**Kick-off: rubber tracked robot chassis**

We are starting work on a remotely driven, rubber tracked robot chassis. The buyer is a systems integrator. He mounts an arm, cameras or a water cannon on it and hands over one finished machine for one customer's site. He designs his own brackets, writes his own control software and services the machine himself, far from our workshop. We plan for 60 a year.

What it must do:

- Carry 125 kg on a flat deck, with at least 600 x 360 mm clear of controls and fittings.
- Run on 48 V with 3,000 W of rated drive power, for 20 minutes at that power on one charge.
- Reach 5 km/h on the level, climb short 30 degree banks fully laden, and turn on the spot on paving. It must stay put on the same bank with the power off.
- Climb a 200 mm step from a crawl.
- Keep 150 mm of ground clearance when standing laden.

Limits:

- No more than 1,350 mm long, 850 mm wide and 450 mm high without the payload, so that it passes site gates and fits a van.
- 160 kg at most without the payload, so that four people can lift it.
- Outdoor use on gravel, mud and kerbs, in rain and dust, at up to 35 °C. Protection to IP54.

Control and safety:

- Radio control, plus a CAN and RS232 connection for the integrator's own computer.
- Loss of radio stops the machine. A latching emergency stop on the outside cuts the drive.

Service:

- A worn track must be changed on site with hand tools, without opening the hull.

Processes, suppliers and layout are open.

The designer's answer:

**What a laden 30 degree bank asks of each track**

I estimate 156 kg for the chassis, so with payload it weighs 281 kg, or 2,757 N. On a 30 degree bank the weight pulls back with 1,378 N, and rolling resistance at 5 per cent adds 119 N. A nine-peg sprocket on 60 mm links has an effective radius of 86 mm, so each side needs (1,378 + 119) x 0.086 / 2 = 64 N m.

Turning on the spot comes next. With 660 mm between the end road wheels, tracks on 615 mm centres and a friction of 0.7, each track pushes 0.7 x 2,757 x 660 / (4 x 615) = 518 N, or 45 N m. Rolling resistance brings that to 50 N m. I therefore rate each sprocket at 60 N m lasting and 150 N m peak.

**Where two motors fit between the tracks**

A 1,500 W motor with its brake is 217 mm long. Two of them across the hull, each with 70 mm of in-line gearbox, take 574 mm. Even at the full 850 mm width, two 150 mm tracks leave only 550 mm. The motors therefore lie lengthwise, each on a right-angle reducer.

A worm box that loses 20 per cent would put 600 W of heat into a closed hull. A hypoid box loses about 8 per cent, or 240 W. At 14.92:1 the motor gives 4.8 x 14.92 x 0.92 = 66 N m lasting and 165 N m peak. The box takes 80 and 160 N m, to be confirmed with its supplier, so the driver has to cap the peak at 150 N m. At 3,000 rpm the sprocket turns at 201 rpm, which is 6.5 km/h.

The reducer doesn't carry the sprocket. A C45 shaft runs in two 6205 bearings 50 mm apart, in a turned aluminium housing. At rated pull the two runs of track load the sprocket with about 2.3 kN, 60 mm outside the outer bearing. That bearing carries 2.3 x 110 / 50 = 5.1 kN, and with a 14 kN rating it lasts about 1,700 hours at full speed.

**Getting torque into rubber**

Steel pegs would wear the track's guide lugs, so drum and pegs are milled from one piece of cast nylon, with nine pegs on each face. An M6 bolt through the root of each pair backs them. Three 10 mm dowels carry the torque from a steel hub into the drum, at 6 MPa on the nylon at peak. The hub's key sees 12,000 N on 165 mm², or 73 MPa.

**Ten sprung arms between plates**

Fixed road wheels would be lighter, but a stone under one of them lifts the hull. Each side instead has five trailing arms, 217 mm long, with about 50 mm of wheel travel. Each arm is two laser-cut 5 mm cheeks of S355, swinging in bronze bushes between two 5 mm side plates. These are 6061 aluminium, anodised because the bushes' flanges rub on them; in steel the four would weigh 8.6 kg more.

All ten arms use one stock coil-over shock, with either of two springs. The payload lowers the hull by 6 to 7 mm. A shock that bottoms pushes with about 8 kN, so its eye pins are 42CrMo4. In the rear arm that gives 166 N m in each cheek and about 125 MPa beside the shock's hole. Each side plate takes half of the push: 83 MPa in the pin's hole, where the pin bears on 4 mm, and about 80 MPa beside the nearest window, a third of what 6061 yields at.

The wheels are paired 6061 discs that straddle the guide lugs. Each runs on a sealed double-row bearing, because the lugs push sideways on its rim. At 60 machines a year no mould is justified: discs, pins and axles are turned, and plates are laser-cut and reamed in a jig.

**Keeping the track tight both ways**

A sliding idler block would work in grit and could jam. The idler sits on a lever that swings on the front arm's pin. Its spring pushes with 12 N/mm x 64 mm = 768 N, which keeps about 1,030 N in the track.

Reversing pulls the idler back, and a spring strong enough to resist peak pull would keep that tension on the wheels, bearings and end arms all the time. The lever lands on a stop pin instead. I estimate that peak reverse pull then frees 7 mm of track, while the lugs need about 20 mm to jump the pegs. A jack screw in the lever takes up wear.

**A closed tub with a bare deck**

A bolted hull would have long seams to seal. This one is welded from 2 mm S235 sheet and 30 x 20 mm box tube. Two carriers a side hold each track frame. Counting the whole laden weight, each carries 689 N, 92 mm outside the wall's inner face, or 63 N m. That would bend the skin, so 8 mm posts take it to sill and rail. Their seats are reamed through a jig after welding, so that weld distortion doesn't shift them.

Stop button, power button and charging socket sit on the rear lid. The main lid stays flat. Its 3 mm of aluminium alone would sag about 8 mm between the rails under 125 kg, onto the battery's handle. Two bearers of the same box tube therefore run under it, from the tube at the lids' seam to a cross tube behind the battery. They are welded in 200 mm apart, so that the tray still passes between them. Three times the payload's weight at their middle puts about 150 MPa into them, against 235 at yield.

Thirteen flush M5 screws hold the lid to closed rivet nuts in the bearers and the cross tube, and the payload's bolts take their places. An arm whose 125 kg pull sideways 500 mm above the deck loads each of the six nuts on one side with about 0.5 kN.

For IP54 the lids lie on one foam gasket and their M5 screws enter closed rivet nuts. Housings and carriers are bedded in sealant, and each sprocket shaft has a lip seal on a stainless sleeve.

**Power, stop and signals**

A 48 V, 30 Ah pack lies in the nose, strapped into a folded cradle. It feeds a 125 A fuse, a contactor and a two-channel driver through 25 mm² cable; the motor phases use 6 mm². The leads run over the tray, and a clip holds the battery's cables on the belly.

The stop button has two contacts. One opens the contactor. The other cuts the feed to the precharge resistor and the brakes, so the spring brakes close. An interface board, whose circuit is still to be designed, is to join radio, CAN and RS232, and to command zero speed when the radio is lost. A fan moves the closed air past the driver and motors to the skin.

**Build order and changing a track**

The tub is welded, reamed and painted. The carriers are bolted on first, because the motors later cover their rear bolts. Shafts and housings go in from inside, then the gearmotors and sprockets. Each track frame is stacked on the bench, shimmed in line with its sprocket and screwed to its carriers. The tracks follow, each with its sprocket's drum taken off again and lying in it, then the outer discs, the loaded tray, the battery and the covers.

To change a track, the fitter loosens the idler's outer axle nut, backs off the jack screw, reached through a hole in the idler, and takes off nine outer discs. To lift its 15 mm lugs over the sprocket's drum, the track would need about 30 mm of slack. I estimate 43 mm with the arms propped up, but only 20 mm with them hanging, and a slipping prop would let a sprung arm crush a hand. The arms therefore hang free, with the hull on stands: the fitter takes out the six hub screws and the clamp disc, and drum and track slide off sideways together. The screws go back with fresh thread lock.

**Against the brief**

- Payload 125 kg: met when it is spread or stands on the bearers. When it is spread, the lid sags about 1 mm over the battery, whose handle is 4 mm below it. All of it on one small foot there would press the lid onto the handle, so such a load needs a bracket that reaches the bearers or rails. For rough ground or a tall arm the load is bolted to the bearers, which have pairs of threads every 75 mm.
- Clear deck: met, 694 x 400 mm between the screw rows, with the bearers' screws flush.
- 48 V and 3,000 W: met, with two 1,500 W motors.
- 20 minutes: met; 1,440 Wh at 70 A lasts 26 minutes.
- 5 km/h: met, 6.5 km/h.
- 30 degree bank: to be tested. It needs 64 N m, above the lasting rating but far below the peak; motor heat and grip decide.
- Turning on paving: to be worked out again for the longer track. Today's needs 50 N m at a friction of 0.7, against 60, and every 10 mm that the last wheels move back adds 0.7 N m; grippier paving draws on the peak.
- Holding with power off: met by the brakes; 8 x 14.92 = 119 N m against 59. Grip is tested along with the climb.
- 200 mm step: missed. I estimate 180 mm from a crawl; more needs a run-up or payload well forward. The sprockets, gearmotors, hull tail and last road wheels must move back; how far, within the 143 mm still allowed, has to be worked out, and it costs weight and turning torque.
- Clearance: met, about 168 mm laden.
- Size: met. It is 1,185 mm long, up to 1,207 with the idler fully forward, 765 wide and 396 high.
- 160 kg: not shown yet. My estimate of about 156 kg leaves only 4 kg, so the pieces have to be weighed before release, and the tub lightened if they exceed it. Side plates and lids of steel would add 16 kg and miss it by 12 kg. The longer rear costs about 3.9 kg for each 100 mm, so beyond about 100 mm the tub has to be lightened too.
- IP54: to be tested.
- Gravel, mud and kerbs: to be driven, to see whether stones or mud pack between lugs, wheels and pegs.
- 35 °C: to be tested. I estimate that the air inside rises by 21 K before the battery is empty, to 56 °C. The suppliers of motors, driver and battery must confirm their ratings at that temperature.
- Radio, CAN and RS232: not shown yet. Receiver, antenna and an M12 socket on the tail are in the model, but the interface board is only a blank, whose circuit and software have to be designed.
- Stop on loss of radio: to be tested.
- Emergency stop: not shown yet. The latching button on the rear lid cuts the brakes' feed directly, but the contactor's coil is fed through the interface board, whose circuit has to be designed so that the button always opens the contactor.
- Track change: to be tested with hand tools.

The model that follows still lacks the longer rear with its track, for your 200 mm step, and the interface board's circuit and software. Both hold up its release.

design.py (build123d, millimetres) builds the pieces and their assembly, and ends with product, the parts list, where each made piece names the folder of its shop programs. Its other words: bodies: what moves as one, the first standing still; joins: how the copies of a body hold; joints: a tree, each at 0 in the pose drawn; stops: copies that meet at the end of a range; loops: pins that close a linkage; couples: gears, screws, belts and cables; followers: pushed along until they touch; rolls: how it runs on the floor; springs: their two ends; cables: drawn only; order: each copy with the way it comes from, and how far; show: about six seconds of the product at work; along: threaded on before the wire is fixed; bends: pressed aside as the other moves; carries: the load of its use; yearly: how many are made in a year; spec: the ratings, loads, sizes and flows of such a product; drives: what moves each axis; tools: tool points with their payload. Part 1 of 3:

FILE: design.py
"""Rubber tracked robot chassis. X points forward, Y to the left, Z up."""
from collections import defaultdict, namedtuple
from math import acos, asin, atan2, cos, degrees, dist, pi, radians, sin, sqrt, tan

from build123d import *


def polar(start, length, angle):
    return (start[0] + length * cos(radians(angle)), start[1] + length * sin(radians(angle)))


def heading(a, b):
    return degrees(atan2(b[1] - a[1], b[0] - a[0]))


def between(a, b):
    """Where b lies, seen from a."""
    return (b[0] - a[0], b[1] - a[1])


ORIGIN = (0, 0)
SIDES = {"right": -1, "left": 1}
BOTH = (1, -1)
EDGE = 0.5  # lead-in chamfers
BREAK = 0.25  # brushed off the cut edges of sheets that are too large for the tumbler
CLEAR = {3: 3.4, 4: 4.5, 5: 5.5, 6: 6.6, 8: 9, 10: 11, 12: 13.5}  # ISO 273 medium
TAP_DRILL = {3: 2.5, 4: 3.3, 5: 4.2, 6: 5, 8: 6.8, 10: 8.5, 12: 10.2}
PITCH = {3: 0.5, 4: 0.7, 5: 0.8, 6: 1, 8: 1.25, 10: 1.5, 12: 1.75}
SMALL_SCREW, UNIT_SCREW, COVER_SCREW, SPROCKET_SCREW, DRIVE_SCREW = 3, 4, 5, 6, 8  # metric sizes
SUNK_HEAD = 2.24  # ISO 10642, in diameters
SLIP = 0.03  # off a spigot or shaft that is pushed in by hand
DIAGONALS = (45, 135, 225, 315)

# Track
TRACK_Y, TRACK_WIDTH, BELT, CORD, LINKS = 307.5, 150, 12, 6, 44
TREAD_HIGH, TREAD_ROOT, TREAD_FOOT, TREAD_TOP, TREAD_ROUND = 14, 4, 14, 6, 2  # the root lies in the belt
TREAD_FLAT, TREAD_KNEE, TREAD_END = 96, 20, 1  # across the track, each bar runs out toward the edges
BLOCK_LONG, BLOCK_WIDE, BLOCK_CORNER, BLOCK_DRAFT, BLOCK_WALL, BLOCK_POCKET = 24, 28, 3, 6, 3, 2
GUIDE_HIGH, GUIDE_FOOT, GUIDE_TIP, GUIDE_IN, GUIDE_OUT, GUIDE_LEAN = 15, 30, 12, 27, 41, 1.5
RIBS, RIB_PITCH, RIB_WIDE, RIB_HIGH = 12, 11, 1.5, 0.6
WHEEL_DENT = 0.5  # the wheels press into the rubber

# Wheels: diameter, thickness of the rim, diameter and circle of the six holes
ROAD_D, ROAD_RIM, ROAD_HOLE, ROAD_CIRCLE = 130, 8, 26, 80
IDLER_D, IDLER_RIM, IDLER_HOLE, IDLER_CIRCLE = 186, 7, 43, 106
ROLLER_D, ROLLER_RIM = 78, 6
WHEEL_HOLES, HOLE_PHASE, HOLE_EDGE = 6, 33, 0.8
DISC_ZERO, WEB, HUB_HIGH, HUB_D, DISH_R = 48, 12, 16, 42, 2  # a disc's heights count from its zero, so far from the track's middle
BACK_BOSS_D, BACK_BOSS = 38, 6
ROAD_TREAD, ROLLER_TREAD, IDLER_TREAD = (-BACK_BOSS, 24), (-BACK_BOSS, 20), (0, 20)  # from the back to the front: 30, 26 and 20 wide
SEAT_Z, SEAT_LIP, SEAT_D = -4, 27, 31.98  # the middle of N7, for an outer ring that turns
WHEEL_BEARING = (12, 18.4, 32, 15.9)  # 3201, whose two rows bear the lugs' push on the rim: bore, inner ring, outside, width
WHEEL_CLIP = (33.7, 1.2, 1.3, 28)  # DIN 472 32: groove, thickness, groove width, inside
AXLE_END, AXLE_COLLAR, AXLE_THREAD, RELIEF_D, RELIEF_LONG = 75, 18, 10, 7.7, 3
SPACER_D, SPACER_BORE = 17, 12.2
BEARING_IN = DISC_ZERO + SEAT_Z
BEARING_OUT = BEARING_IN + WHEEL_BEARING[3]

# Stations, as (x, z)
WHEEL_Z = TREAD_HIGH + BELT + ROAD_D / 2
LAST_WHEEL_X, WHEEL_STEP = -420, 165
ROAD_WHEELS = [(LAST_WHEEL_X + k * WHEEL_STEP, WHEEL_Z) for k in range(5)]
LEADER, IDLER, SPROCKET = (354, 122), (468, 277), (-492, 253)
ROLLERS = [(-225, 325), (93, 329)]
CARRIERS = [(-239, 270), (218, 270)]
STOP_PIN = (351, 224)

# Swing arms
ARM_LONG, ARM_SLOPE = 217, 33
END_SWING, MIDDLE_SWING = (-6, 9.5), (-3.5, 12)
ARM_ROOT, ARM_TIP, FRONT_ROOT, LEADER_BOSS = 23, 12.5, 26, 17
MIDDLE_EYE, REAR_EYE, FRONT_EYE, FRONT_SPARE = 40, 56, 85, 68
ARM_WINDOW, ARM_HOLE, ARM_SLOT = (80, 26, 12), (108, 8), ((124, 5), (185, 2.5))
PIVOTS = [polar(wheel, ARM_LONG, ARM_SLOPE) for wheel in ROAD_WHEELS]

# Tensioner: a sprung lever on the front arm's pin carries the idler, and a jack screw moves the idler's axle along a slot in it
LEVER_BOSS, LEVER_EYE_BOSS = 19, 12
LEVER_BACK = [(347, 309), (322, 298), (322, 258), (340, 230), (400, 230)]
LEVER_SWING, STOP_SEAT = (-1.5, 14.8), 8.5  # on the stop pin it gives up only 2.5 of track, and forward it takes up 21
ADJUST, IDLER_COLLAR, IDLER_SHANK, SLOT_PLAY = (-40, 6), 24, 17, 0.5  # backed right off, it leaves 20 of track slack with the arms hanging
IDLER_SPACER_BORE, IDLER_SPACER_LIP = IDLER_SHANK + 0.25, 3
JACK_PIN, JACK_PIN_D, JACK_SCREW, JACK_LONG, JACK_SEAT_D, JACK_SEAT = (404, IDLER[1]), 20, 10, 100, 10.5, 4

# Across a track frame, from its middle plane
PLATE, PLATE_IN, END_PLAY = 5, 34, 0.5
PLATE_OUT = PLATE_IN + PLATE
PIN_D, PIN_SPIGOT, SPIGOT_LONG, PIN_SCREW, PIN_TAP = 20, 16, 4.5, 10, 22
BUSH_D, BUSH_FLANGE_D, BUSH_FLANGE, BUSH_PRESS, RUNNING = 24, 30, 1.5, 0.06, 0.1
EYE_D, EYE_BORE, EYE_WIDE, EYE_PLAY = 24, 16.1, 24, 0.2
EYE_COLLAR, EYE_PIN, EYE_SPIGOT, EYE_SLEEVE_BORE, EYE_SCREW, EYE_SCREW_LONG, EYE_TAP = 20, 16, 12, 16.25, 8, 12, 13.5
EYE_SHOULDER = EYE_WIDE / 2 + EYE_PLAY
ARM_IN = PLATE_IN - END_PLAY - BUSH_FLANGE - PLATE
LEVER_IN = EYE_SHOULDER
LEVER_FLANGE = ARM_IN - END_PLAY - LEVER_IN - PLATE
CAP_D, CAP = 30, 6
AXLE_HOLE, PIN_HOLE, SPARE_HOLE = 12.03, 16.03, 8.4

# Shocks, of the bicycle pattern: stock length between the eyes, and barrel; the coil's diameter, wire, turns, N/mm, and preload at full length
Shock = namedtuple("Shock", "long barrel coil wire turns rate preload")
ARM_SHOCK = Shock(125, 70, 44, 8.5, 6.5, 260, 0.5)
SHOCKS = {"Rear": ARM_SHOCK._replace(preload=2), "Arm": ARM_SHOCK,
          "Front": ARM_SHOCK._replace(wire=7.5, turns=7, rate=130, preload=4.2), "Tension": Shock(150, 77, 32, 4, 12, 12, 30)}
END_LEAN, MIDDLE_LEAN, TENSION_RISE, TENSION_FITTED = 122, 130, 7, 116
BARREL_D, BARREL_FLOOR, ROD_GUIDE, CYLINDER_D, ROD_D, PISTON = 20, 24, 6, 15, 8, 6
COIL_FROM, COIL_SHORT, SEAT_THICK = 24, 22, 6  # the coil's ends, from the two eyes
BUMPER, BUMPER_SQUEEZE = 6, 2
Arm = namedtuple("Arm", "shock eye lean swing")
ARMS = [Arm("Rear", REAR_EYE, END_LEAN, END_SWING), *3 * [Arm("Arm", MIDDLE_EYE, MIDDLE_LEAN, MIDDLE_SWING)], Arm("Front", FRONT_EYE, END_LEAN, END_SWING)]


def fitted_length(arm):
    """Between the eyes of an arm's shock, which is at its full length when the arm hangs."""
    drop = polar(ORIGIN, arm.eye, ARM_SLOPE - arm.swing[0] - arm.lean)
    along, aside = between(polar(ORIGIN, arm.eye, ARM_SLOPE - arm.lean), drop)
    return sqrt(SHOCKS[arm.shock].long ** 2 - aside ** 2) - along


FITTED = {**{arm.shock: fitted_length(arm) for arm in ARMS}, "Tension": TENSION_FITTED}
LOWER_EYES = [polar(pivot, -arm.eye, ARM_SLOPE) for pivot, arm in zip(PIVOTS, ARMS)]
UPPER_EYES = [polar(eye, FITTED[arm.shock], arm.lean) for eye, arm in zip(LOWER_EYES, ARMS)]
TENSION_ANCHOR, ANCHOR_STEP = (238, 313), 16
TENSION_EYE = polar(TENSION_ANCHOR, TENSION_FITTED, TENSION_RISE)

# Side plate
PLATE_TAIL = [(-388, 306), (-383, 261), (-388, 216), (-328, 182), (-310, 210)]
PLATE_LOBE = [(-24, 1), (-18, -13), (-6, -22), (24, -22), (36, 1)]  # about a pivot
PLATE_CHIN = [(290, 196), (396, 196), (408, 186), (436, 186), (448, 200), (448, 222), (410, 261), (334, 261), (322, 266), (316, 278), (318, 340)]
ROLLER_BOSS, PLATE_CORNER = 14, 2.5
PLATE_WINDOWS = [[(-354, 243), (-284, 243), (-272, 274), (-325, 274)], [(-188, 253), (-140, 253), (-158, 277)],
                 [(-174, 245), (-160, 224), (-132, 245)], [(-97, 261), (-52, 261), (-80, 297), (-124, 297)],
                 [(-6, 239), (43, 239), (25, 262)], [(77, 249), (123, 249), (97, 284), (51, 284)], [(156, 242), (206, 242), (192, 265)]]
CARRIER_D, CARRIER_SEAT, CARRIER_SPIGOT, CARRIER_BOLT, CARRIER_TAP = 30, 22, 20, 12, 32
CARRIER_FOOT_D, CARRIER_FOOT, CARRIER_WINDOW = 40, 6, 48
CARRIER_HOLE, CARRIER_SLEEVE_BORE, SLEEVE_SPIGOT = 25.03, 22.25, 25
CARRIER_SHIM = (22.1, 32, 1)  # DIN 988, picked from 0.1 to 2 thick to line the wheels up with the sprocket
CARRIER_DRAW = 2  # the carrier ends short of the outer plate's face, so that its cap clamps the frame on the thinnest shim too
CARRIER_WASHER = (13, 30, 6)  # DIN 7349

# Hull
SKIN, LID, BEND_R, HULL_Y, FLOOR_Z, DECK_Z = 2, 3, 2, 217, 175, 368
TAIL_X, TAIL_CHAMFER, NOSE_X, NOSE_KNEE, NOSE_LEAN = -576, 30, 526, 279, 30
FLOOR_LIP, SEAM_X, SEAM_GAP = 18, -168, 0.5
WALL_Y, LID_Z = HULL_Y - SKIN, DECK_Z - LID
TUBE, TUBE_WALL, TUBE_R = (30, 20), 2, 3
GASKET, GASKET_SEAT, GASKET_BAR = 3, 2, 12  # soft foam as cut, the room that the rivet nuts' heads leave it, and its width under unscrewed edges
RIVET_D, RIVET_HEAD, RIVET_BULGE, RIVET_LONG, RIVET_THREAD, RIVET_HOLE, GASKET_HOLE = 7, 10, (9.4, 1.2), 15, (4, 13.5), 7.1, 10.5  # M5 rivet nut, as set
RAIL_TOP, SILL_TOP = LID_Z - GASKET_SEAT, FLOOR_Z + SKIN + TUBE[1]
SCREW_Y = WALL_Y - TUBE[1] / 2
MAIN_SCREWS = [-158 + 82.5 * k for k in range(9)]
REAR_SCREWS = [-178 - 96 * k for k in range(5)]
COVER_HOLE = 6
FACE_SCREWS, CHIN_SCREWS = (353, 292), (20, 56, 92)  # heights, and down the slope from the knee
NOSE_SEAT = SKIN + GASKET_SEAT  # how far the frame lies behind the nose's face
RAIL_ENDS, SILL_ENDS = (TAIL_X + SKIN, NOSE_X - NOSE_SEAT - TUBE_WALL), (-540, 450)
TOP_TUBES = (TAIL_X + SKIN + TUBE[1] / 2, NOSE_X - NOSE_SEAT - TUBE[1] / 2)
DECK_TUBE_X, BEARER_Y, BEARER_PITCH = 247, 100, 75  # the tray passes between the bearers, and the battery's plug in front of the tube
BEARER_ENDS, DECK_TUBE_HOLES = (SEAM_X + TUBE[0] / 2, DECK_TUBE_X - TUBE[1] / 2), (-BEARER_Y, 0, BEARER_Y)
BEARER_SCREWS = [DECK_TUBE_X - BEARER_PITCH * k for k in range(1, 6)]
DECK_SPOTS = [(x, s * BEARER_Y) for x in BEARER_SCREWS for s in BOTH] + [(DECK_TUBE_X, y) for y in DECK_TUBE_HOLES]  # for the payload's bolts
TRAY_TUBES, BELLY_TUBE, BATTERY_TUBES, TRAY_SCREW_Y, STRAP_SCREW_Y = (-415, -192), 80, (355, 435), 70, 172
FLOOR_TUBES, FLOOR_TUBE_HOLES = (*TRAY_TUBES, BELLY_TUBE, *BATTERY_TUBES), [s * y for y in (TRAY_SCREW_Y, STRAP_SCREW_Y) for s in BOTH]
DOUBLER, DRIVE_PLATE_WIDE, POST, POST_WIDE, POST_END = 6, 124, 8, 80, 40
NOSE_FOOT = (NOSE_X - (NOSE_KNEE - FLOOR_Z) * tan(radians(NOSE_LEAN)), FLOOR_Z)
DOWN_THE_NOSE = 270 - NOSE_LEAN
STOP_AT, POWER_AT, CHARGE_AT = (-372, -30), (-372, 30), (-322, -30)
STOP_THREAD, POWER_THREAD, CHARGE_BODY, CHARGE_SCREWS, PANEL_PLAY = 22, 19, 24, 28, 0.4  # IEC 60947-5-1 hole for the stop button
CHARGE_SCREW_SPOTS = [(CHARGE_AT[0] + i * CHARGE_SCREWS / 2, CHARGE_AT[1] + j * CHARGE_SCREWS / 2) for i in BOTH for j in BOTH]
TAIL_Z, TAIL_FITTINGS, TAIL_THREAD = 316, {"Antenna": 0, "Data socket": 55, "Vent": -55}, 12

# Sprocket
SPROCKET_D, DRUM_WIDE, DRUM_BORE, CLAMP_PLAY = 160, 52, 40, 0.3
PEGS, PEG_CIRCLE, PEG_D, PEG_LONG = 9, 140, 16, GUIDE_OUT - DRUM_WIDE / 2
PEG_BOLT_CIRCLE, PEG_HOLE, PEG_SCREW_LONG = 122, 6.2, 90  # each peg runs inward to its bolt, which lies 1 below the tips of the track's lugs
HUB_FLANGE_D, HUB_FLANGE, HUB_SCREWS, HUB_CIRCLE, CLAMP = 80, 12, 6, 62, 6
HUB_Y, HUB_LONG = TRACK_Y - DRUM_WIDE / 2 - HUB_FLANGE, HUB_FLANGE + DRUM_WIDE + CLAMP
DOWEL_D, DOWEL_LONG, DOWELS, DOWEL_SEAT, DOWEL_HOLE = 10, 40, 3, 9.98, 10.05  # they carry the torque into the drum, at 6 MPa on the nylon
DOWEL_SPOTS = [polar(ORIGIN, HUB_CIRCLE / 2, 180 / HUB_SCREWS + 360 * k / DOWELS) for k in range(DOWELS)]
SHAFT_CAP_D, HUB_DRAW = 38, 1  # the shaft ends short, so that its screw draws the hub against sleeve, bearing and collar

# Drive: size 50 hypoid reducer and 110 frame motor
RATIO, INPUT_OFFSET, REDUCER_Y, REDUCER_FACE, REDUCER_HALF, REDUCER_CIRCLE = 14.92, 50, 137, 43.5, 60, 85
REDUCER_SPIGOT, REDUCER_SPIGOT_HIGH, REDUCER_FLANGE_X, REDUCER_FLANGE, REDUCER_TAP = 70, 2.5, 80, 14, 10.5
MOTOR_SQUARE, MOTOR_LONG, BRAKE_LONG, MOTOR_FLANGE, MOTOR_CIRCLE, MOTOR_SPIGOT, MOTOR_SHAFT = 110, 187, 30, 12, 130, 95, 19
SHAFT_BEARING = (25, 33.6, 52, 15)  # 6205
SHAFT_CLIP = (55, 2, 2.15, 45)  # DIN 472 52
SEAL_LAND, SEAL_D, SEAL_WIDE, HOUSING_LIP = 32, 47, 7, 40  # DIN 3760 32 x 47 x 7
HOUSING_D, HOUSING_NOSE, HOUSING_END = 104, 66, HUB_Y - 4
WALL_PLAY, DOUBLER_PLAY = 0.4, 1  # the painted wall places the housing's nose, and the plate that is welded behind it stays clear
HOUSING_Y = REDUCER_Y + REDUCER_FACE
SHAFT_Y, SHAFT_END, SHAFT_COLLAR, SHAFT_SCREW, SHAFT_TAP = 92, HUB_Y + HUB_LONG - HUB_DRAW, 31, 10, 26
INNER_BEARING_Y, OUTER_BEARING_Y, BEARING_FLOAT = 190, 240, 0.3
RING_SPACER_BORE, RING_SPACER_PLAY = 45, 0.1  # inside the 6205's largest abutment of 46
KEY = (8, 7, 63, 4)  # DIN 6885 A: wide, high, long, depth in the shaft; 73 MPa on the steel hub at peak torque
KEY_SEATS, KEY_PLAY = (REDUCER_Y, (HUB_Y + SHAFT_END) / 2), 0.3

# Electrics
BATTERY_SIZE, BATTERY_X, STRAP_WIDE, STRAP_FOOT, CRADLE_LIP = (150, 310, 150), sum(BATTERY_TUBES) / 2, 30, 27, 28
TRAY, TRAY_ENDS, TRAY_HALF = 5, (-552, -183), 82
MOUNT_Z = SILL_TOP + GASKET_SEAT  # the rivet nuts' heads
TRAY_Z = MOUNT_Z + TRAY
TRAY_UNITS = {  # middle, size, and its screws from the middle
    "Motor driver": ((-297, -20), (170, 120, 46), [(x, y) for x in (-79, 79) for y in (-45, 45)]),
    "Fuse holder": ((-267, 62), (110, 32, 22), [(-48, 0), (48, 0)]),
    "Contactor": ((-410, 20), (46, 74, 58), [(0, -31), (0, 31)]),
    "Precharge resistor": ((-355, 62), (56, 20, 16), [(-22, 0), (22, 0)]),
    "Converter": ((-505, -48), (92, 62, 30), [(-40, 0), (40, 0)]),
    "Receiver": ((-428, -42), (56, 28, 16), [(-23, 0), (23, 0)]),
    "Fan": ((-197, -10), (26, 104, 83), [(0, -46), (0, 46)]),
}
FAN_D, FAN_HUB, FAN_BLADES = 76, 32, 7
CLIP_BORE, CLIP_WIDE, CLIP_BAND, CLIP_REACH = 22, 12, 2, 20
UNIT_FOOT, UNIT_EAR = 3, 12
BOARD_AT, BOARD_SIZE, BOARD_CORNER, BOARD_HOLES, BOARD_HOLE, STANDOFF = (-496, 35), (110, 84, 1.6), 3, (100, 74), 3.2, 10
BOARD_PLUGS = {"supply": (-30, -36), "coil": (0, -36), "stop": (28, -36), "receiver": (-32, 36), "driver": (-6, 36), "user": (25, 36)}
BOARD_Z = MOUNT_Z + STANDOFF

BASE = (Align.CENTER, Align.CENTER, Align.MIN)
HANG = (Align.CENTER, Align.CENTER, Align.MAX)


# Geometry that several pieces share

def half_section(points):
    """A section (radius, height) to revolve about Z."""
    with BuildSketch(Plane.XZ, mode=Mode.PRIVATE) as section:
        with BuildLine():
            Polyline(*points, close=True)
        make_face()
    return section.sketch


def tangents(circles):
    """For a band that runs anticlockwise round (centre, radius) circles: the outward direction of each straight."""
    return [heading(a, b) - degrees(acos((ra - rb) / dist(a, b))) for (a, ra), (b, rb) in zip(circles, circles[1:] + circles[:1])]


def band(circles, plane=Plane.XY):
    """The face that such a band encloses."""
    ways = tangents(circles)
    with BuildSketch(plane, mode=Mode.PRIVATE) as face:
        with BuildLine():
            for k, (centre, r) in enumerate(circles):
                after, r_after = circles[(k + 1) % len(circles)]
                middle = ways[k - 1] + (ways[k] - ways[k - 1]) % 360 / 2
                ThreePointArc(*(polar(centre, r, angle) for angle in (ways[k - 1], middle, ways[k])))
                Line(polar(centre, r, ways[k]), polar(after, r_after, ways[k]))
        make_face()
    return face.sketch


def beside(path, gap):
    """The path that runs gap to the left of this one."""
    ways = [heading(a, b) for a, b in zip(path, path[1:])]
    turns = [(b - a + 180) % 360 - 180 for a, b in zip([ways[0], *ways], [*ways, ways[-1]])]
    return [polar(p, gap / cos(radians(turn / 2)), way + turn / 2 + 90) for p, way, turn in zip(path, [ways[0], *ways], turns)]


def turns_of(path):
    return [(heading(b, c) - heading(a, b) + 180) % 360 - 180 for a, b, c in zip(path, path[1:], path[2:])]


def folded(path, thick, radius):
    """The section of a folded sheet in the XZ plane; the metal lies to the left of the path."""
    other = beside(path, thick)
    with BuildSketch(Plane.XZ, mode=Mode.PRIVATE) as section:
        with BuildLine():
            Polyline(*path, *other[::-1], close=True)
        make_face()
        for a, b, turn in zip(path[1:], other[1:], turns_of(path)):
            for corner, r in ((a, radius + thick * (turn > 0)), (b, radius + thick * (turn < 0))):
                fillet(section.vertices().sort_by_distance(corner)[0], r)
    return section.sketch


def outline(points, corner=0):
    """A polygon, with its corners rounded."""
    with BuildSketch(mode=Mode.PRIVATE) as shape:
        with BuildLine():
            Polyline(*points, close=True)
        make_face()
        if corner:
            fillet(shape.vertices(), corner)
    return shape.sketch


def cut_edges(sheet):
    """The edges on both faces of a flat sheet that lies on the XY plane."""
    levels = sheet.edges().group_by(Axis.Z)
    return levels[0] + levels[-1]


def turned_about(point, centre, angle):
    """Where a point goes when its link swings about +Y."""
    return polar(centre, dist(centre, point), heading(centre, point) - angle)


def stroke(anchor, eye, pivot, swing):
    """How far a shock opens and closes when its link swings."""
    return sorted(dist(anchor, eye) - dist(anchor, turned_about(eye, pivot, angle)) for angle in swing)


STROKES = {arm.shock: stroke(upper, lower, pivot, arm.swing) for arm, upper, lower, pivot in zip(ARMS, UPPER_EYES, LOWER_EYES, PIVOTS)}
STROKES["Tension"] = stroke(TENSION_ANCHOR, TENSION_EYE, PIVOTS[-1], LEVER_SWING)

TRACK_PATH = [(ROAD_WHEELS[0], ROAD_D / 2), (ROAD_WHEELS[-1], ROAD_D / 2), (LEADER, ROLLER_D / 2), (IDLER, IDLER_D / 2),
              (ROLLERS[1], ROLLER_D / 2), (ROLLERS[0], ROLLER_D / 2), (SPROCKET, SPROCKET_D / 2)]


def track_links():
    """Each link of the track, from under the last road wheel on: its place on the belt's inner face, and its outward direction."""
    ways, runs = tangents(TRACK_PATH), []
    for k, (centre, r) in enumerate(TRACK_PATH):
        after, r_after = TRACK_PATH[(k + 1) % len(ways)]
        wrap = (ways[(k + 1) % len(ways)] - ways[k]) % 360
        start, end = polar(centre, r, ways[k]), polar(after, r_after, ways[k])
        runs += [(dist(start, end), start, 0, ways[k]), (radians(wrap) * (r_after + CORD), after, r_after, ways[k])]
    pitch, links = sum(run[0] for run in runs) / LINKS, []
    for n in range(LINKS):
        along = n * pitch
        for length, point, r, way in runs:
            if along < length:
                way += degrees(along / (r + CORD)) if r else 0
                links.append((polar(point, r, way) if r else polar(point, along, way + 90), way))
                break
            along -= length
    return links, pitch


TRACK_LINKS, TRACK_PITCH = track_links()
PEG_PHASE = min(TRACK_LINKS, key=lambda link: link[0][0])[1] + 180 / PEGS  # the pegs lie midway between the guide lugs


# Running gear

def make_track():
    root, crown, edge = BELT - TREAD_ROOT, BELT + TREAD_HIGH, TRACK_WIDTH / 2 - 1
    with BuildPart() as link:
        with BuildSketch(Plane.XZ) as bar:
            add(outline([(-TREAD_FOOT / 2, root), (TREAD_FOOT / 2, root), (TREAD_TOP / 2, crown), (-TREAD_TOP / 2, crown)]))
            fillet(bar.vertices().group_by(Axis.Y)[-1], TREAD_ROUND)
        extrude(amount=edge, both=True)
        with BuildSketch(Plane.YZ) as ends:
            half = [(edge, root), (edge, BELT + TREAD_END), (TREAD_FLAT / 2, crown)]
            add(outline(half + [(-y, z) for y, z in half[::-1]]))
            fillet(ends.vertices().group_by(Axis.Y)[-1], TREAD_KNEE)
        extrude(amount=TREAD_FOOT, both=True, mode=Mode.INTERSECT)
        with BuildSketch(Plane.XY.offset(root)):
            flare = (crown - root) * tan(radians(BLOCK_DRAFT))
            RectangleRounded(BLOCK_LONG + 2 * flare, BLOCK_WIDE + 2 * flare, BLOCK_CORNER + flare)
        extrude(amount=crown - root, taper=BLOCK_DRAFT)
        with Locations((0, 0, crown)), GridLocations((BLOCK_LONG + TREAD_TOP) / 2 - BLOCK_WALL, 0, 2, 1):
            Box((BLOCK_LONG - TREAD_TOP) / 2 - BLOCK_WALL, BLOCK_WIDE - 2 * BLOCK_WALL, BLOCK_POCKET, align=HANG, mode=Mode.SUBTRACT)
        for s in BOTH:
            for z, long, lean in ((1, GUIDE_FOOT, 0), (-GUIDE_HIGH, GUIDE_TIP, GUIDE_LEAN)):
                with BuildSketch(Plane.XY.offset(z)), Locations((0, s * (GUIDE_IN + GUIDE_OUT) / 2)):
                    Rectangle(long, GUIDE_OUT - GUIDE_IN - 2 * lean)
            loft(ruled=True)
    with BuildPart() as track:
        extrude(band([(c, r + BELT) for c, r in TRACK_PATH], Plane.XZ), TRACK_WIDTH / 2, both=True)
        rib = extrude(band([(c, r + BELT + RIB_HIGH) for c, r in TRACK_PATH], Plane.XZ), RIB_WIDE / 2, both=True, mode=Mode.PRIVATE)
        with GridLocations(0, RIB_PITCH, 1, RIBS):
            add(rib)
        extrude(band([(c, r - WHEEL_DENT) for c, r in TRACK_PATH], Plane.XZ), TRACK_WIDTH / 2, both=True, mode=Mode.SUBTRACT)
        with Locations(*(Location((x, 0, z), (0, 90 - way, 0)) for (x, z), way in TRACK_LINKS)):
            add(link.part)
    return track.part


def disc_back(d, back):
    """Where the tread is the narrower, a boss holds the bearing."""
    boss = [(BACK_BOSS_D / 2 - EDGE, -BACK_BOSS), (BACK_BOSS_D / 2, EDGE - BACK_BOSS), (BACK_BOSS_D / 2, back)] if back > -BACK_BOSS else []
    return [*boss, (d / 2 - 1, back), (d / 2, back + 1)]


def disc_section(d, rim, back, front):
    r, seat, (groove, _, wide, _) = d / 2, SEAT_D / 2, WHEEL_CLIP
    clip = SEAT_Z + WHEEL_BEARING[3]
    return [(SEAT_LIP / 2, -BACK_BOSS), *disc_back(d, back), (r, front - 1), (r - 1, front), (r - rim + 1, front), (r - rim, front - 1),
            (r - rim, WEB), (HUB_D / 2, WEB), (HUB_D / 2, HUB_HIGH), (seat + EDGE, HUB_HIGH), (seat, HUB_HIGH - EDGE),
            (seat, clip + wide), (groove / 2, clip + wide), (groove / 2, clip), (seat, clip), (seat, SEAT_Z), (SEAT_LIP / 2, SEAT_Z)]


def wheel_disc(d, rim, tread, hole=0, circle=0):
    with BuildPart() as disc:
        revolve(half_section(disc_section(d, rim, *tread)), Axis.Z)
        fillet(disc.edges().filter_by_position(Axis.Z, WEB, WEB).filter_by(GeomType.CIRCLE).sort_by(SortBy.RADIUS)[-2:], DISH_R)
        if hole:
            with Locations((0, 0, WEB)), PolarLocations(circle / 2, WHEEL_HOLES):
                CounterSinkHole(hole / 2, hole / 2 + HOLE_EDGE, counter_sink_angle=90)
    return disc.part


def make_road_wheel():
    return wheel_disc(ROAD_D, ROAD_RIM, ROAD_TREAD, ROAD_HOLE, ROAD_CIRCLE)


def make_idler():
    return wheel_disc(IDLER_D, IDLER_RIM, IDLER_TREAD, IDLER_HOLE, IDLER_CIRCLE)


def make_roller():
    return wheel_disc(ROLLER_D, ROLLER_RIM, ROLLER_TREAD)


def axle_end():
    """One end of an axle from its tip to its journal, as (radius, distance from the middle)."""
    journal, thread, step = WHEEL_BEARING[0] / 2, AXLE_THREAD / 2, BEARING_OUT - EDGE
    return [(thread - 1, AXLE_END), (thread, AXLE_END - 1), (thread, step + RELIEF_LONG), (RELIEF_D / 2, step + RELIEF_LONG), (RELIEF_D / 2, step),
            (journal - EDGE, step), (journal, step - EDGE)]


def axle_collar(half):
    return [(WHEEL_BEARING[0] / 2, half), (AXLE_COLLAR / 2, half)]


def idler_shank(end, collar):
    return [(WHEEL_BEARING[0] / 2, end), (IDLER_SHANK / 2 - EDGE, end), (IDLER_SHANK / 2, end - EDGE), (IDLER_SHANK / 2, collar), (IDLER_COLLAR / 2, collar)]


IDLER_SHANKS = idler_shank(BEARING_IN - IDLER_SPACER_LIP - END_PLAY, LEVER_IN), idler_shank(BEARING_IN, LEVER_IN - EYE_PLAY)
IDLER_SPACER_LONG = BEARING_IN - LEVER_IN - PLATE


def axle(half):
    with BuildPart() as part:
        revolve(half_section([(0, AXLE_END), *axle_end(), *axle_collar(half), (AXLE_COLLAR / 2, 0), (0, 0)]), Axis.Z)
        mirror(about=Plane.XY)
    return part.part


def make_arm_axle():
    return axle(ARM_IN)


def make_idler_axle():
    """The outer nut, toward +Z, clamps it in the lever's slot; the inner nut holds only its bearing, and stays tight. The jack screw runs through the collar"""
    outer, inner = (axle_end() + shank for shank in IDLER_SHANKS)
    with BuildPart() as part:
        revolve(half_section([(0, AXLE_END), *outer, *((r, -z) for r, z in inner[::-1]), (0, -AXLE_END)]), Axis.Z)
        with Locations(Plane.YZ):
            Hole(JACK_SCREW / 2)
    return part.part


def make_roller_axle():
    return axle(PLATE_IN)


def sleeve(d, bore, long):
    with BuildPart() as part:
        Cylinder(d / 2, long, align=BASE)
        chamfer(part.edges().filter_by(GeomType.CIRCLE), EDGE)
        Hole(bore / 2)
    return part.part


def make_arm_spacer():
    return sleeve(SPACER_D, SPACER_BORE, BEARING_IN - ARM_IN - PLATE)


def make_idler_spacer():
    """It passes over the axle's shank to the lever's cheek (z = 0), and its lip carries the bearing's inner ring"""
    with BuildPart() as spacer:
        add(sleeve(IDLER_COLLAR, SPACER_BORE, IDLER_SPACER_LONG))
        Cylinder(IDLER_SPACER_BORE / 2, IDLER_SPACER_LONG - IDLER_SPACER_LIP, align=BASE, mode=Mode.SUBTRACT)
    return spacer.part


def make_roller_spacer():
    return sleeve(SPACER_D, SPACER_BORE, BEARING_IN - PLATE_OUT)


def tapped(d, deep):
    """Half the section of a tapped blind hole, as (radius, depth), from its point to its mouth."""
    core, drilled = TAP_DRILL[d] / 2, deep + 3 * PITCH[d]
    return [(0, drilled + core * tan(radians(20))), (core, drilled), (core, deep), (d / 2, deep), (d / 2, 0)]


def spigot(d, shank, half):
    """The end of a pin that enters a plate, from its tip to its shoulder."""
    r, end = (d - SLIP) / 2, half + SPIGOT_LONG
    return [(r - EDGE, end), (r, end - EDGE), (r, half), (shank / 2 - EDGE, half), (shank / 2, half - EDGE)]


def cross_pin_ends(half, shank, collar):
    """From the end toward -Z, and from the end toward +Z, which may have a collar."""
    step = [(shank / 2, EYE_SHOULDER), (collar / 2, EYE_SHOULDER)] if collar else []
    return [(r, -z) for r, z in spigot(EYE_SPIGOT, shank, half)] + step, spigot(EYE_SPIGOT, collar or shank, half)


def tapped_through(half):
    return tapped(EYE_SCREW, EYE_TAP)[0][1] > half + SPIGOT_LONG


def cross_pin(half, shank=EYE_PIN, collar=0):
    """Its spigots bear in two plates, and a screw draws each plate to its shoulder. A shock's eye turns on it, between the collar and a sleeve."""
    end, (lower, upper) = half + SPIGOT_LONG, cross_pin_ends(half, shank, collar)
    hole = [(EYE_SCREW / 2, 0)] if tapped_through(half) else tapped(EYE_SCREW, EYE_TAP)
    with BuildPart() as pin:
        revolve(half_section([*((r, deep - end) for r, deep in hole), *lower, *upper[::-1], *((r, end - deep) for r, deep in hole[::-1])]), Axis.Z)
    return pin.part


def make_plate_eye_pin():
    return cross_pin(PLATE_IN, collar=EYE_COLLAR)


def make_arm_eye_pin():
    return cross_pin(ARM_IN, collar=EYE_COLLAR)


def make_lever_eye_pin():
    return cross_pin(LEVER_IN)


def make_stop_pin():
    return cross_pin(PLATE_IN)


def make_jack_pin():
    """The jack screw's tip turns in its seat"""
    with BuildPart() as pin:
        add(cross_pin(LEVER_IN, JACK_PIN_D))
        with Locations(Plane.YZ.offset(JACK_PIN_D / 2)):
            Hole(JACK_SEAT_D / 2, JACK_SEAT)
    return pin.part


def make_plate_eye_sleeve():
    return sleeve(EYE_COLLAR, EYE_SLEEVE_BORE, PLATE_IN - EYE_SHOULDER)


def make_arm_eye_sleeve():
    return sleeve(EYE_COLLAR, EYE_SLEEVE_BORE, ARM_IN - EYE_SHOULDER)


FRONT_WHEEL_AT, LEADER_AT, IDLER_AT, TENSION_EYE_AT, JACK_PIN_AT = (between(PIVOTS[-1], spot) for spot in (ROAD_WHEELS[-1], LEADER, IDLER, TENSION_EYE, JACK_PIN))

# Reamed holes: diameter, and places
PLATE_FITS = {PIN_HOLE: PIVOTS, AXLE_HOLE: [*ROLLERS, *UPPER_EYES, TENSION_ANCHOR, STOP_PIN], CARRIER_HOLE: CARRIERS}
ARM_FITS = {BUSH_D: [ORIGIN], AXLE_HOLE: [(-along, 0) for along in (MIDDLE_EYE, REAR_EYE, ARM_LONG)]}
FRONT_FITS = {BUSH_D: [ORIGIN], AXLE_HOLE: [FRONT_WHEEL_AT, LEADER_AT, polar(ORIGIN, -FRONT_EYE, ARM_SLOPE)]}
LEVER_FITS = {BUSH_D: [ORIGIN], AXLE_HOLE: [TENSION_EYE_AT, JACK_PIN_AT]}


def make_side_plate():
    lobes = [(x + dx, z + dz) for x, z in PIVOTS[:-1] for dx, dz in PLATE_LOBE]
    with BuildPart() as plate:
        with BuildSketch():
            add(outline(PLATE_TAIL + lobes[:-1] + PLATE_CHIN, corner=PLATE_CORNER))
            for roller in ROLLERS:
                with Locations(roller):
                    Circle(ROLLER_BOSS)
                    Rectangle(2 * ROLLER_BOSS, 2 * ROLLER_BOSS, align=(Align.CENTER, Align.MAX))
            for window in PLATE_WINDOWS:
                add(outline(window, corner=1), mode=Mode.SUBTRACT)
        extrude(amount=PLATE)
        chamfer(cut_edges(plate), BREAK)
        spares = [polar(TENSION_ANCHOR, s * ANCHOR_STEP, 0) for s in BOTH]
        for d, spots in {**PLATE_FITS, SPARE_HOLE: spares}.items():
            with Locations(*spots):
                Hole(d / 2)
    return plate.part


def make_arm_cheek():
    """The pivot is at the origin, and the wheel toward -X."""
    with BuildPart() as cheek:
        with BuildSketch():
            add(band([(ORIGIN, ARM_ROOT), ((-ARM_LONG, 0), ARM_TIP)]))
            add(band([((-along, 0), r) for along, r in ARM_SLOT]), mode=Mode.SUBTRACT)
            with Locations((-ARM_WINDOW[0], 0)):
                RectangleRounded(*ARM_WINDOW[1:], PLATE_CORNER, mode=Mode.SUBTRACT)
            with Locations((-ARM_HOLE[0], 0)):
                Circle(ARM_HOLE[1] / 2, mode=Mode.SUBTRACT)
        extrude(amount=PLATE)
        for d, spots in ARM_FITS.items():
            with Locations(*spots):
                Hole(d / 2)
    return cheek.part


def make_front_cheek():
    """Carries the first road wheel and the leading wheel."""
    with BuildPart() as cheek:
        extrude(band([(ORIGIN, FRONT_ROOT), (FRONT_WHEEL_AT, ARM_TIP), (LEADER_AT, LEADER_BOSS)]), PLATE)
        for d, spots in {**FRONT_FITS, SPARE_HOLE: [polar(ORIGIN, -FRONT_SPARE, ARM_SLOPE)]}.items():
            with Locations(*spots):
                Hole(d / 2)
    return cheek.part


def make_lever_cheek():
    """Swings about the origin, and its notch lands on the stop pin when the track pulls the idler back"""
    back, forth = ADJUST
    landed = turned_about(between(PIVOTS[-1], STOP_PIN), ORIGIN, -LEVER_SWING[0])
    with BuildPart() as cheek:
        with BuildSketch():
            add(band([(ORIGIN, ARM_ROOT), (polar(IDLER_AT, forth, 0), LEVER_BOSS), (TENSION_EYE_AT, LEVER_EYE_BOSS)]))
            add(outline([TENSION_EYE_AT, *(between(PIVOTS[-1], spot) for spot in LEVER_BACK), IDLER_AT], corner=PLATE_CORNER))
            with Locations(polar(landed, STOP_SEAT - EYE_PIN / 2, heading(ORIGIN, landed) + 90)):
                Circle(STOP_SEAT, mode=Mode.SUBTRACT)
            with Locations(polar(IDLER_AT, (back + forth) / 2, 0)):
                SlotOverall(forth - back + IDLER_SHANK, IDLER_SHANK + SLOT_PLAY, mode=Mode.SUBTRACT)
        extrude(amount=PLATE)
        for d, spots in LEVER_FITS.items():
            with Locations(*spots):
                Hole(d / 2)
    return cheek.part


PIN_END, PIN_PROFILE = PLATE_IN + SPIGOT_LONG, spigot(PIN_SPIGOT, PIN_D - RUNNING, PLATE_IN)


def make_pivot_pin():
    with BuildPart() as pin:
        hole = [(r, PIN_END - deep) for r, deep in tapped(PIN_SCREW, PIN_TAP)]
        revolve(half_section([*hole, *PIN_PROFILE, (PIN_PROFILE[-1][0], 0), (0, 0)]), Axis.Z)
        mirror(about=Plane.XY)
    return pin.part


def bush(flange):
    """The flange stands on z = 0 and takes the side thrust."""
    with BuildPart() as part:
        Cylinder((BUSH_D + BUSH_PRESS) / 2, PLATE, align=HANG)
        Cylinder(BUSH_FLANGE_D / 2, flange, align=BASE)
        Hole(PIN_D / 2)
        chamfer(part.edges().group_by(Axis.Z)[0], EDGE)
    return part.part


def make_pivot_bush():
    return bush(BUSH_FLANGE)


def make_lever_bush():
    return bush(LEVER_FLANGE)


def end_cap(d, screw):
    """Its screw's head lies flush."""
    with BuildPart() as cap:
        Cylinder(d / 2, CAP, align=BASE)
        chamfer(cap.edges().group_by(Axis.Z)[-1], 1)
        with Locations((0, 0, CAP)):
            CounterSinkHole(CLEAR[screw] / 2, SUNK_HEAD * screw / 2, counter_sink_angle=90)
    return cap.part


def make_pivot_cap():
    return end_cap(CAP_D, PIN_SCREW)


def make_shaft_cap():
    return end_cap(SHAFT_CAP_D, SHAFT_SCREW)


SLEEVE_PROFILE = spigot(SLEEVE_SPIGOT, CARRIER_D, PLATE_IN)


def make_carrier_sleeve():
    """Located in both side plates, so that the carrier's screw clamps through metal"""
    with BuildPart() as part:
        revolve(half_section([(0, PIN_END), *SLEEVE_PROFILE, (CARRIER_D / 2, 0), (0, 0)]), Axis.Z)
        mirror(about=Plane.XY)
        Hole(CARRIER_SLEEVE_BORE / 2)
    return part.part


CARRIER_Y = WALL_Y
CARRIER_SHOULDER = TRACK_Y - PLATE_OUT - CARRIER_SHIM[2] - CARRIER_Y
CARRIER_ENDS = (1 - POST, TRACK_Y + PLATE_OUT - CARRIER_DRAW - CARRIER_Y)
CARRIER_NOSE = [(CARRIER_SEAT / 2 - 1, CARRIER_ENDS[1]), (CARRIER_SEAT / 2, CARRIER_ENDS[1] - 1), (CARRIER_SEAT / 2, CARRIER_SHOULDER), (CARRIER_D / 2, CARRIER_SHOULDER),
                (CARRIER_D / 2, CARRIER_FOOT + (CARRIER_FOOT_D - CARRIER_D) / 2), (CARRIER_FOOT_D / 2, CARRIER_FOOT)]
CARRIER_ROOT = [((CARRIER_SPIGOT - SLIP) / 2 - EDGE, CARRIER_ENDS[0]), ((CARRIER_SPIGOT - SLIP) / 2, CARRIER_ENDS[0] + EDGE), ((CARRIER_SPIGOT - SLIP) / 2, 0), (CARRIER_FOOT_D / 2, 0)]


def make_carrier():
    """A stub on the face of its post (z = 0) that carries a track frame."""
    with BuildPart() as carrier:
        outer = [(r, CARRIER_ENDS[1] - deep) for r, deep in tapped(PIN_SCREW, PIN_TAP)]
        inner = [(r, CARRIER_ENDS[0] + deep) for r, deep in tapped(CARRIER_BOLT, CARRIER_TAP)]
        revolve(half_section(outer + CARRIER_NOSE + CARRIER_ROOT[::-1] + inner[::-1]), Axis.Z)
    return carrier.part


def shock_eye(z):
    with BuildSketch(Plane.XZ, mode=Mode.PRIVATE) as eye:
        with Locations((0, z)):
            Circle(EYE_D / 2)
            Circle(EYE_BORE / 2, mode=Mode.SUBTRACT)
    return eye.sketch


def shock_body(kind):
    """Barrel and preload nut; the eye's axis is Y, and the rod lies along Z."""
    nut, neck, seat, end = COIL_FROM - SEAT_THICK, EYE_BORE / 2 + 1, SHOCKS[kind].coil / 2, SHOCKS[kind].barrel
    with BuildPart() as body:
        revolve(half_section([(0, neck), (ROD_D - 1, neck), (BARREL_D / 2, nut - 6), (BARREL_D / 2, nut), (seat, nut), (seat, COIL_FROM), (BARREL_D / 2, COIL_FROM),
                              (BARREL_D / 2, end), (ROD_D / 2 + 0.05, end), (ROD_D / 2 + 0.05, end - ROD_GUIDE), (CYLINDER_D / 2, end - ROD_GUIDE),
                              (CYLINDER_D / 2, BARREL_FLOOR), (0, BARREL_FLOOR)]), Axis.Z)
        extrude(shock_eye(0), EYE_WIDE / 2, both=True)
    return body.part


def shock_collar(kind):
    """Where the rod's collar stands: at full bump the barrel squeezes the rubber under it."""
    return SHOCKS[kind].barrel + STROKES[kind][1] + BUMPER - BUMPER_SQUEEZE


def shock_rod(kind):
    """Piston, rod, bump collar and spring seat."""
    long, seat = FITTED[kind], SHOCKS[kind].coil / 2
    piston, collar, top, neck = SHOCKS[kind].barrel - ROD_GUIDE + STROKES[kind][0], shock_collar(kind), long - COIL_SHORT, long - EYE_BORE / 2 - 1
    with BuildPart() as rod:
        revolve(half_section([(0, piston - PISTON), (CYLINDER_D / 2 - 0.05, piston - PISTON), (CYLINDER_D / 2 - 0.05, piston), (ROD_D / 2, piston), (ROD_D / 2, collar),
                              (BARREL_D / 2, collar), (BARREL_D / 2, top), (seat, top), (seat, top + SEAT_THICK / 2),
                              (ROD_D - 1, top + SEAT_THICK + 3), (ROD_D - 1, neck), (0, neck)]), Axis.Z)
        extrude(shock_eye(long), EYE_WIDE / 2, both=True)
    return rod.part


def shock_spring(kind):
    shock = SHOCKS[kind]
    long = FITTED[kind] - COIL_FROM - COIL_SHORT
    with BuildPart() as spring:
        with BuildLine():
            path = Helix(long / shock.turns, long, (shock.coil - shock.wire) / 2)
        with BuildSketch(Plane(path @ 0, z_dir=path % 0)):
            Circle(shock.wire / 2)
        sweep(is_frenet=True)
        Box(2 * shock.coil, 2 * shock.coil, long, align=BASE, mode=Mode.INTERSECT)  # ground ends
    return spring.part


# Sprocket and drive

def make_sprocket():
    """The track lies on the drum, and the pegs on both faces push its guide lugs. A bolt through the root of each pair backs them."""
    with BuildPart() as sprocket:
        Cylinder(SPROCKET_D / 2, DRUM_WIDE)
        chamfer(sprocket.edges().filter_by(GeomType.CIRCLE), 1)
        Hole(DRUM_BORE / 2)
        with BuildSketch(), PolarLocations((PEG_CIRCLE + PEG_BOLT_CIRCLE) / 4, PEGS):
            SlotCenterToCenter((PEG_CIRCLE - PEG_BOLT_CIRCLE) / 2, PEG_D)
        extrude(amount=DRUM_WIDE / 2 + PEG_LONG, both=True)
        with PolarLocations(PEG_BOLT_CIRCLE / 2, PEGS):
            Hole(PEG_HOLE / 2)
        with PolarLocations(HUB_CIRCLE / 2, HUB_SCREWS):
            Hole(CLEAR[SPROCKET_SCREW] / 2)
        with Locations(*DOWEL_SPOTS):
            Hole(DOWEL_HOLE / 2)
    return sprocket.part


SHAFT_D = SHAFT_BEARING[0]
KEY_FLOOR = SHAFT_D / 2 - KEY[3]
KEYWAY_TOP = KEY_FLOOR + KEY[1] + KEY_PLAY
HUB_BARREL = DRUM_BORE - 0.1
HUB_PROFILE = [(HUB_BARREL / 2 - 1, HUB_LONG), (HUB_BARREL / 2, HUB_LONG - 1), (HUB_BARREL / 2, HUB_FLANGE), (HUB_FLANGE_D / 2, HUB_FLANGE)]

def make_sprocket_hub():
    with BuildPart() as hub:
        revolve(half_section([(SHAFT_D / 2, HUB_LONG), *HUB_PROFILE, (HUB_FLANGE_D / 2, 0), (SHAFT_D / 2 + EDGE, 0), (SHAFT_D / 2, EDGE)]), Axis.Z)
        Box(KEYWAY_TOP, KEY[0], HUB_LONG, align=(Align.MIN, Align.CENTER, Align.MIN), mode=Mode.SUBTRACT)
        with PolarLocations(HUB_CIRCLE / 2, HUB_SCREWS):
            Hole(SPROCKET_SCREW / 2)
        with Locations(*DOWEL_SPOTS):
            Hole(DOWEL_SEAT / 2)
    return hub.part


def make_clamp_disc():
    """It passes over the hub's barrel, and bears on the drum alone."""
    with BuildPart() as disc:
        Cylinder(HUB_FLANGE_D / 2, CLAMP, align=BASE)
        Hole((DRUM_BORE + CLAMP_PLAY) / 2)
        with PolarLocations(HUB_CIRCLE / 2, HUB_SCREWS):
            Hole(CLEAR[SPROCKET_SCREW] / 2)
    return disc.part


# The shaft and its housing keep the vehicle's distance from the middle as their z.
COLLAR_ENDS, HOUSING_FLOOR = (INNER_BEARING_Y + SHAFT_BEARING[3], OUTER_BEARING_Y), OUTER_BEARING_Y + SHAFT_BEARING[3]
SHAFT_SEAT, SHAFT_SLIP = SHAFT_D + 0.01, SHAFT_D - SLIP  # m5 under the bearings
SHAFT_OUTER = [(SHAFT_SLIP / 2 - 1, SHAFT_END), (SHAFT_SLIP / 2, SHAFT_END - 1), (SHAFT_SLIP / 2, HOUSING_FLOOR + 1), (SHAFT_SEAT / 2, HOUSING_FLOOR),
               (SHAFT_SEAT / 2, COLLAR_ENDS[1]), (SHAFT_COLLAR / 2, COLLAR_ENDS[1])]
SHAFT_INNER = [(SHAFT_SLIP / 2 - 1, SHAFT_Y), (SHAFT_SLIP / 2, SHAFT_Y + 1), (SHAFT_SLIP / 2, INNER_BEARING_Y - 2), (SHAFT_SEAT / 2, INNER_BEARING_Y - 1),
               (SHAFT_SEAT / 2, COLLAR_ENDS[0]), (SHAFT_COLLAR / 2, COLLAR_ENDS[0])]
SEAL_SLEEVE = (SEAL_LAND, SHAFT_D + SLIP, HUB_Y - HOUSING_FLOOR)
RING_SPACER = (SHAFT_BEARING[2] - RING_SPACER_PLAY, RING_SPACER_BORE, COLLAR_ENDS[1] - COLLAR_ENDS[0] - RING_SPACER_PLAY)


def key_outline(plane, middles=(0,)):
    with BuildSketch(plane, mode=Mode.PRIVATE) as seats:
        with Locations(*((0, middle) for middle in middles)):
            SlotOverall(KEY[2], KEY[0], rotation=90)
    return seats.sketch


def make_drive_shaft():
    with BuildPart() as shaft:
        hole = [(r, SHAFT_END - deep) for r, deep in tapped(SHAFT_SCREW, SHAFT_TAP)]
        revolve(half_section(hole + SHAFT_OUTER + SHAFT_INNER[::-1] + [(0, SHAFT_Y)]), Axis.Z)
        extrude(key_outline(Plane.YZ.offset(KEY_FLOOR), KEY_SEATS), KEY[3], mode=Mode.SUBTRACT)
    return shaft.part


def make_shaft_key():
    with BuildPart() as key:
        extrude(key_outline(Plane.YZ), KEY[1])
    return key.part


def make_seal_sleeve():
    """Clamped between the outer bearing and the hub; the lip seal runs on it."""
    return sleeve(*SEAL_SLEEVE)


def make_bearing_spacer():
    """Between the two outer rings, so that the housing's floor and the circlip locate each of them both ways. It is shorter than the shaft's collar, and preloads neither."""
    return sleeve(*RING_SPACER)


CLIP_Y = INNER_BEARING_Y - BEARING_FLOAT
HOUSING_STEP = WALL_Y - DOUBLER
REGISTER = HOUSING_Y + REDUCER_SPIGOT_HIGH + 1
HOUSING_BORE = [(REDUCER_SPIGOT / 2 + 0.1 + EDGE, HOUSING_Y), (REDUCER_SPIGOT / 2 + 0.1, HOUSING_Y + EDGE), (REDUCER_SPIGOT / 2 + 0.1, REGISTER), (SHAFT_BEARING[2] / 2 + EDGE, REGISTER),
                (SHAFT_BEARING[2] / 2, REGISTER + EDGE), (SHAFT_BEARING[2] / 2, HOUSING_FLOOR), (HOUSING_LIP / 2, HOUSING_FLOOR)]
SEAL_BORE = [(SEAL_D / 2 + EDGE, HOUSING_END), (SEAL_D / 2, HOUSING_END - EDGE), (SEAL_D / 2, HOUSING_END - SEAL_WIDE), (HOUSING_LIP / 2, HOUSING_END - SEAL_WIDE)]
HOUSING_OUTSIDE = [(HOUSING_NOSE / 2 - 1, HOUSING_END), (HOUSING_NOSE / 2, HOUSING_END - 1), (HOUSING_NOSE / 2, HOUSING_STEP), (HOUSING_D / 2, HOUSING_STEP)]


def make_bearing_housing():
    with BuildPart() as housing:
        revolve(half_section(HOUSING_BORE + SEAL_BORE[::-1] + HOUSING_OUTSIDE + [(HOUSING_D / 2, HOUSING_Y)]), Axis.Z)
        with Locations((0, 0, CLIP_Y)):
            Cylinder(SHAFT_CLIP[0] / 2, SHAFT_CLIP[2], align=HANG, mode=Mode.SUBTRACT)
        with PolarLocations(REDUCER_CIRCLE / 2, 4, 45):
            Hole(CLEAR[DRIVE_SCREW] / 2, HOUSING_END)
    return housing.part


def make_reducer_case():
    """Size 50 mounting faces: the output lies along Z, the input along X, above it in Y."""
    with BuildPart() as case:
        with BuildSketch():
            with Locations((0, -REDUCER_HALF)):
                RectangleRounded(2 * REDUCER_HALF, 144, 12, align=(Align.CENTER, Align.MIN))
        extrude(amount=REDUCER_FACE - 6, both=True)
        Cylinder(50, 2 * REDUCER_FACE)
        Cylinder(REDUCER_SPIGOT / 2, 2 * (REDUCER_FACE + REDUCER_SPIGOT_HIGH))
        with Locations((0, 84, 0)):
            with Locations(*((0, 0, z) for z in range(-24, 25, 12))):
                Box(2 * REDUCER_HALF, 12, 6, mode=Mode.SUBTRACT)  # cooling ribs
        inlet = Plane((REDUCER_FLANGE_X, INPUT_OFFSET, 0), x_dir=(0, 1, 0), z_dir=(1, 0, 0))
        with Locations(inlet):
            Cylinder(32, 24, align=HANG)
        with BuildSketch(inlet):
            RectangleRounded(MOTOR_SQUARE, MOTOR_SQUARE, 8)
        extrude(amount=-REDUCER_FLANGE)
        with Locations(inlet):
            Hole(MOTOR_SPIGOT / 2 + 0.05, 4)
            Hole(14.05, 20)
            with Locations((0, 0, -19.9)):
                Cylinder(15.05, 100.1, align=HANG, mode=Mode.SUBTRACT)
            with PolarLocations(MOTOR_CIRCLE / 2, 4, 45):
                Hole(DRIVE_SCREW / 2, REDUCER_FLANGE)
        Cylinder(35, 30, mode=Mode.SUBTRACT)
        Hole(20.05)
        with Locations(Plane.XY.offset(REDUCER_FACE), Plane.YX.offset(REDUCER_FACE)):
            with PolarLocations(REDUCER_CIRCLE / 2, 4, 45):
                Cylinder(DRIVE_SCREW / 2, REDUCER_TAP, align=HANG, mode=Mode.SUBTRACT)
    return case.part


def make_reducer_wheel():
    with BuildPart() as wheel:
        Cylinder(20, 2 * (REDUCER_FACE + REDUCER_SPIGOT_HIGH))
        Cylinder(34.5, 29.8)
        Hole(SHAFT_D / 2)
        Box(KEYWAY_TOP, KEY[0], 100, align=(Align.MIN, Align.CENTER, Align.CENTER), mode=Mode.SUBTRACT)
    return wheel.part


def make_reducer_pinion():
    """Its hollow end takes the motor's keyed shaft; z = 0 is the flange's face."""
    with BuildPart() as pinion:
        with Locations((0, 0, -5)):
            Cylinder(14, 15, align=HANG)
            with Locations((0, 0, -15)):
                Cylinder(15, 99.9, align=HANG)
            Cylinder(MOTOR_SHAFT / 2, 38, align=HANG, mode=Mode.SUBTRACT)
            Box(12.3, 6, 38, align=(Align.MIN, Align.CENTER, Align.MAX), mode=Mode.SUBTRACT)
    return pinion.part


MOTOR_PLUGS = {"power": (120, 22), "brake": (150, 12), "feedback": (175, 16)}  # along the motor, and across
MOTOR_PLUG_OUT = MOTOR_SQUARE / 2 + 4


def make_motor():
    """The flange's face is at z = 0; the sockets stand toward +Y."""
    with BuildPart() as motor:
        with BuildSketch():
            RectangleRounded(MOTOR_SQUARE, MOTOR_SQUARE, 8)
        extrude(amount=MOTOR_FLANGE)
        with BuildSketch(Plane.XY.offset(MOTOR_FLANGE)) as stack:
            Rectangle(MOTOR_SQUARE, MOTOR_SQUARE)
            chamfer(stack.vertices(), 30)
        extrude(amount=MOTOR_LONG - MOTOR_FLANGE)
        Cylinder(46, MOTOR_LONG + BRAKE_LONG, align=BASE)
        Cylinder(MOTOR_SPIGOT / 2, 3, align=HANG)
        for along, d in MOTOR_PLUGS.values():
            with Locations(Plane((0, 0, along), z_dir=(0, 1, 0))):
                Cylinder(d / 2, MOTOR_PLUG_OUT, align=BASE)
        with Locations((0, 0, 25)):
            Cylinder(30.5, 130.2, align=BASE, mode=Mode.SUBTRACT)
        with Locations((0, 0, -3)):
            Cylinder(MOTOR_SHAFT / 2 + 0.05, 183, align=BASE, mode=Mode.SUBTRACT)
        with PolarLocations(MOTOR_CIRCLE / 2, 4, 45):
            Hole(CLEAR[DRIVE_SCREW] / 2, MOTOR_FLANGE)
    return motor.part


def make_motor_rotor():
    with BuildPart() as rotor:
        with Locations((0, 0, -40)):
            Cylinder(MOTOR_SHAFT / 2, 218, align=BASE)
            Box(12, 6, 32, align=(Align.MIN, Align.CENTER, Align.MIN))
        with Locations((0, 0, 25.1)):
            Cylinder(30, 130, align=BASE)
    return rotor.part



NOSE_PATH = [NOSE_FOOT, (NOSE_X, NOSE_KNEE), (NOSE_X, LID_Z)]


def behind_nose(gap, top):
    """The nose's line, moved back by gap, from the floor up to top."""
    return [(NOSE_FOOT[0] - gap / cos(radians(NOSE_LEAN)), FLOOR_Z), beside(NOSE_PATH, gap)[1], (NOSE_X - gap, top)]


FLOOR_END, *FLANGE_TOP = behind_nose(NOSE_SEAT, RAIL_TOP)
LIP_END = polar(FLOOR_END, -FLOOR_LIP, DOWN_THE_NOSE)
FLOOR_PATH = [(TAIL_X, LID_Z), (TAIL_X, FLOOR_Z + TAIL_CHAMFER), (TAIL_X + TAIL_CHAMFER, FLOOR_Z), FLOOR_END, LIP_END]
FLANGE_PATH = [LIP_END, *FLANGE_TOP]
SIDE_OUTLINE = FLOOR_PATH[:3] + behind_nose(SKIN, LID_Z)
NOSE_SCREWS = [((NOSE_X, z), 0) for z in FACE_SCREWS] + [(polar(NOSE_PATH[1], s, DOWN_THE_NOSE), -NOSE_LEAN) for s in CHIN_SCREWS]  # place, outward direction


def facing(spot, y, way):
    """A plane at (x, z) whose normal rises by way from +X."""
    return Plane((spot[0], y, spot[1]), x_dir=(0, 1, 0), z_dir=(cos(radians(way)), 0, sin(radians(way))))


def make_hull_floor():
    with BuildPart() as floor:
        extrude(folded(FLOOR_PATH, SKIN, BEND_R), WALL_Y, both=True)
        with Locations(*(facing((TAIL_X, TAIL_Z), y, 180) for y in TAIL_FITTINGS.values())):
            Hole((TAIL_THREAD + PANEL_PLAY) / 2, SKIN)
    return floor.part


def make_nose_panel():
    with BuildPart() as panel:
        extrude(folded(NOSE_PATH, SKIN, BEND_R), HULL_Y, both=True)
        across = panel.edges().filter_by(Axis.Y).sort_by(Axis.Z)
        chamfer(panel.edges() - across[2:-2], BREAK)
        with Locations(*(facing(spot, s * SCREW_Y, way) for spot, way in NOSE_SCREWS for s in BOTH)):
            Hole(COVER_HOLE / 2, SKIN)
    return panel.part


def make_nose_flange():
    with BuildPart() as flange:
        extrude(folded(FLANGE_PATH, TUBE_WALL, BEND_R), TUBE[1] / 2, both=True)
        with Locations(*(facing(spot, 0, way) for spot, way in NOSE_SCREWS)):
            Hole(RIVET_HOLE / 2, NOSE_SEAT + TUBE_WALL + 1)
    return flange.part
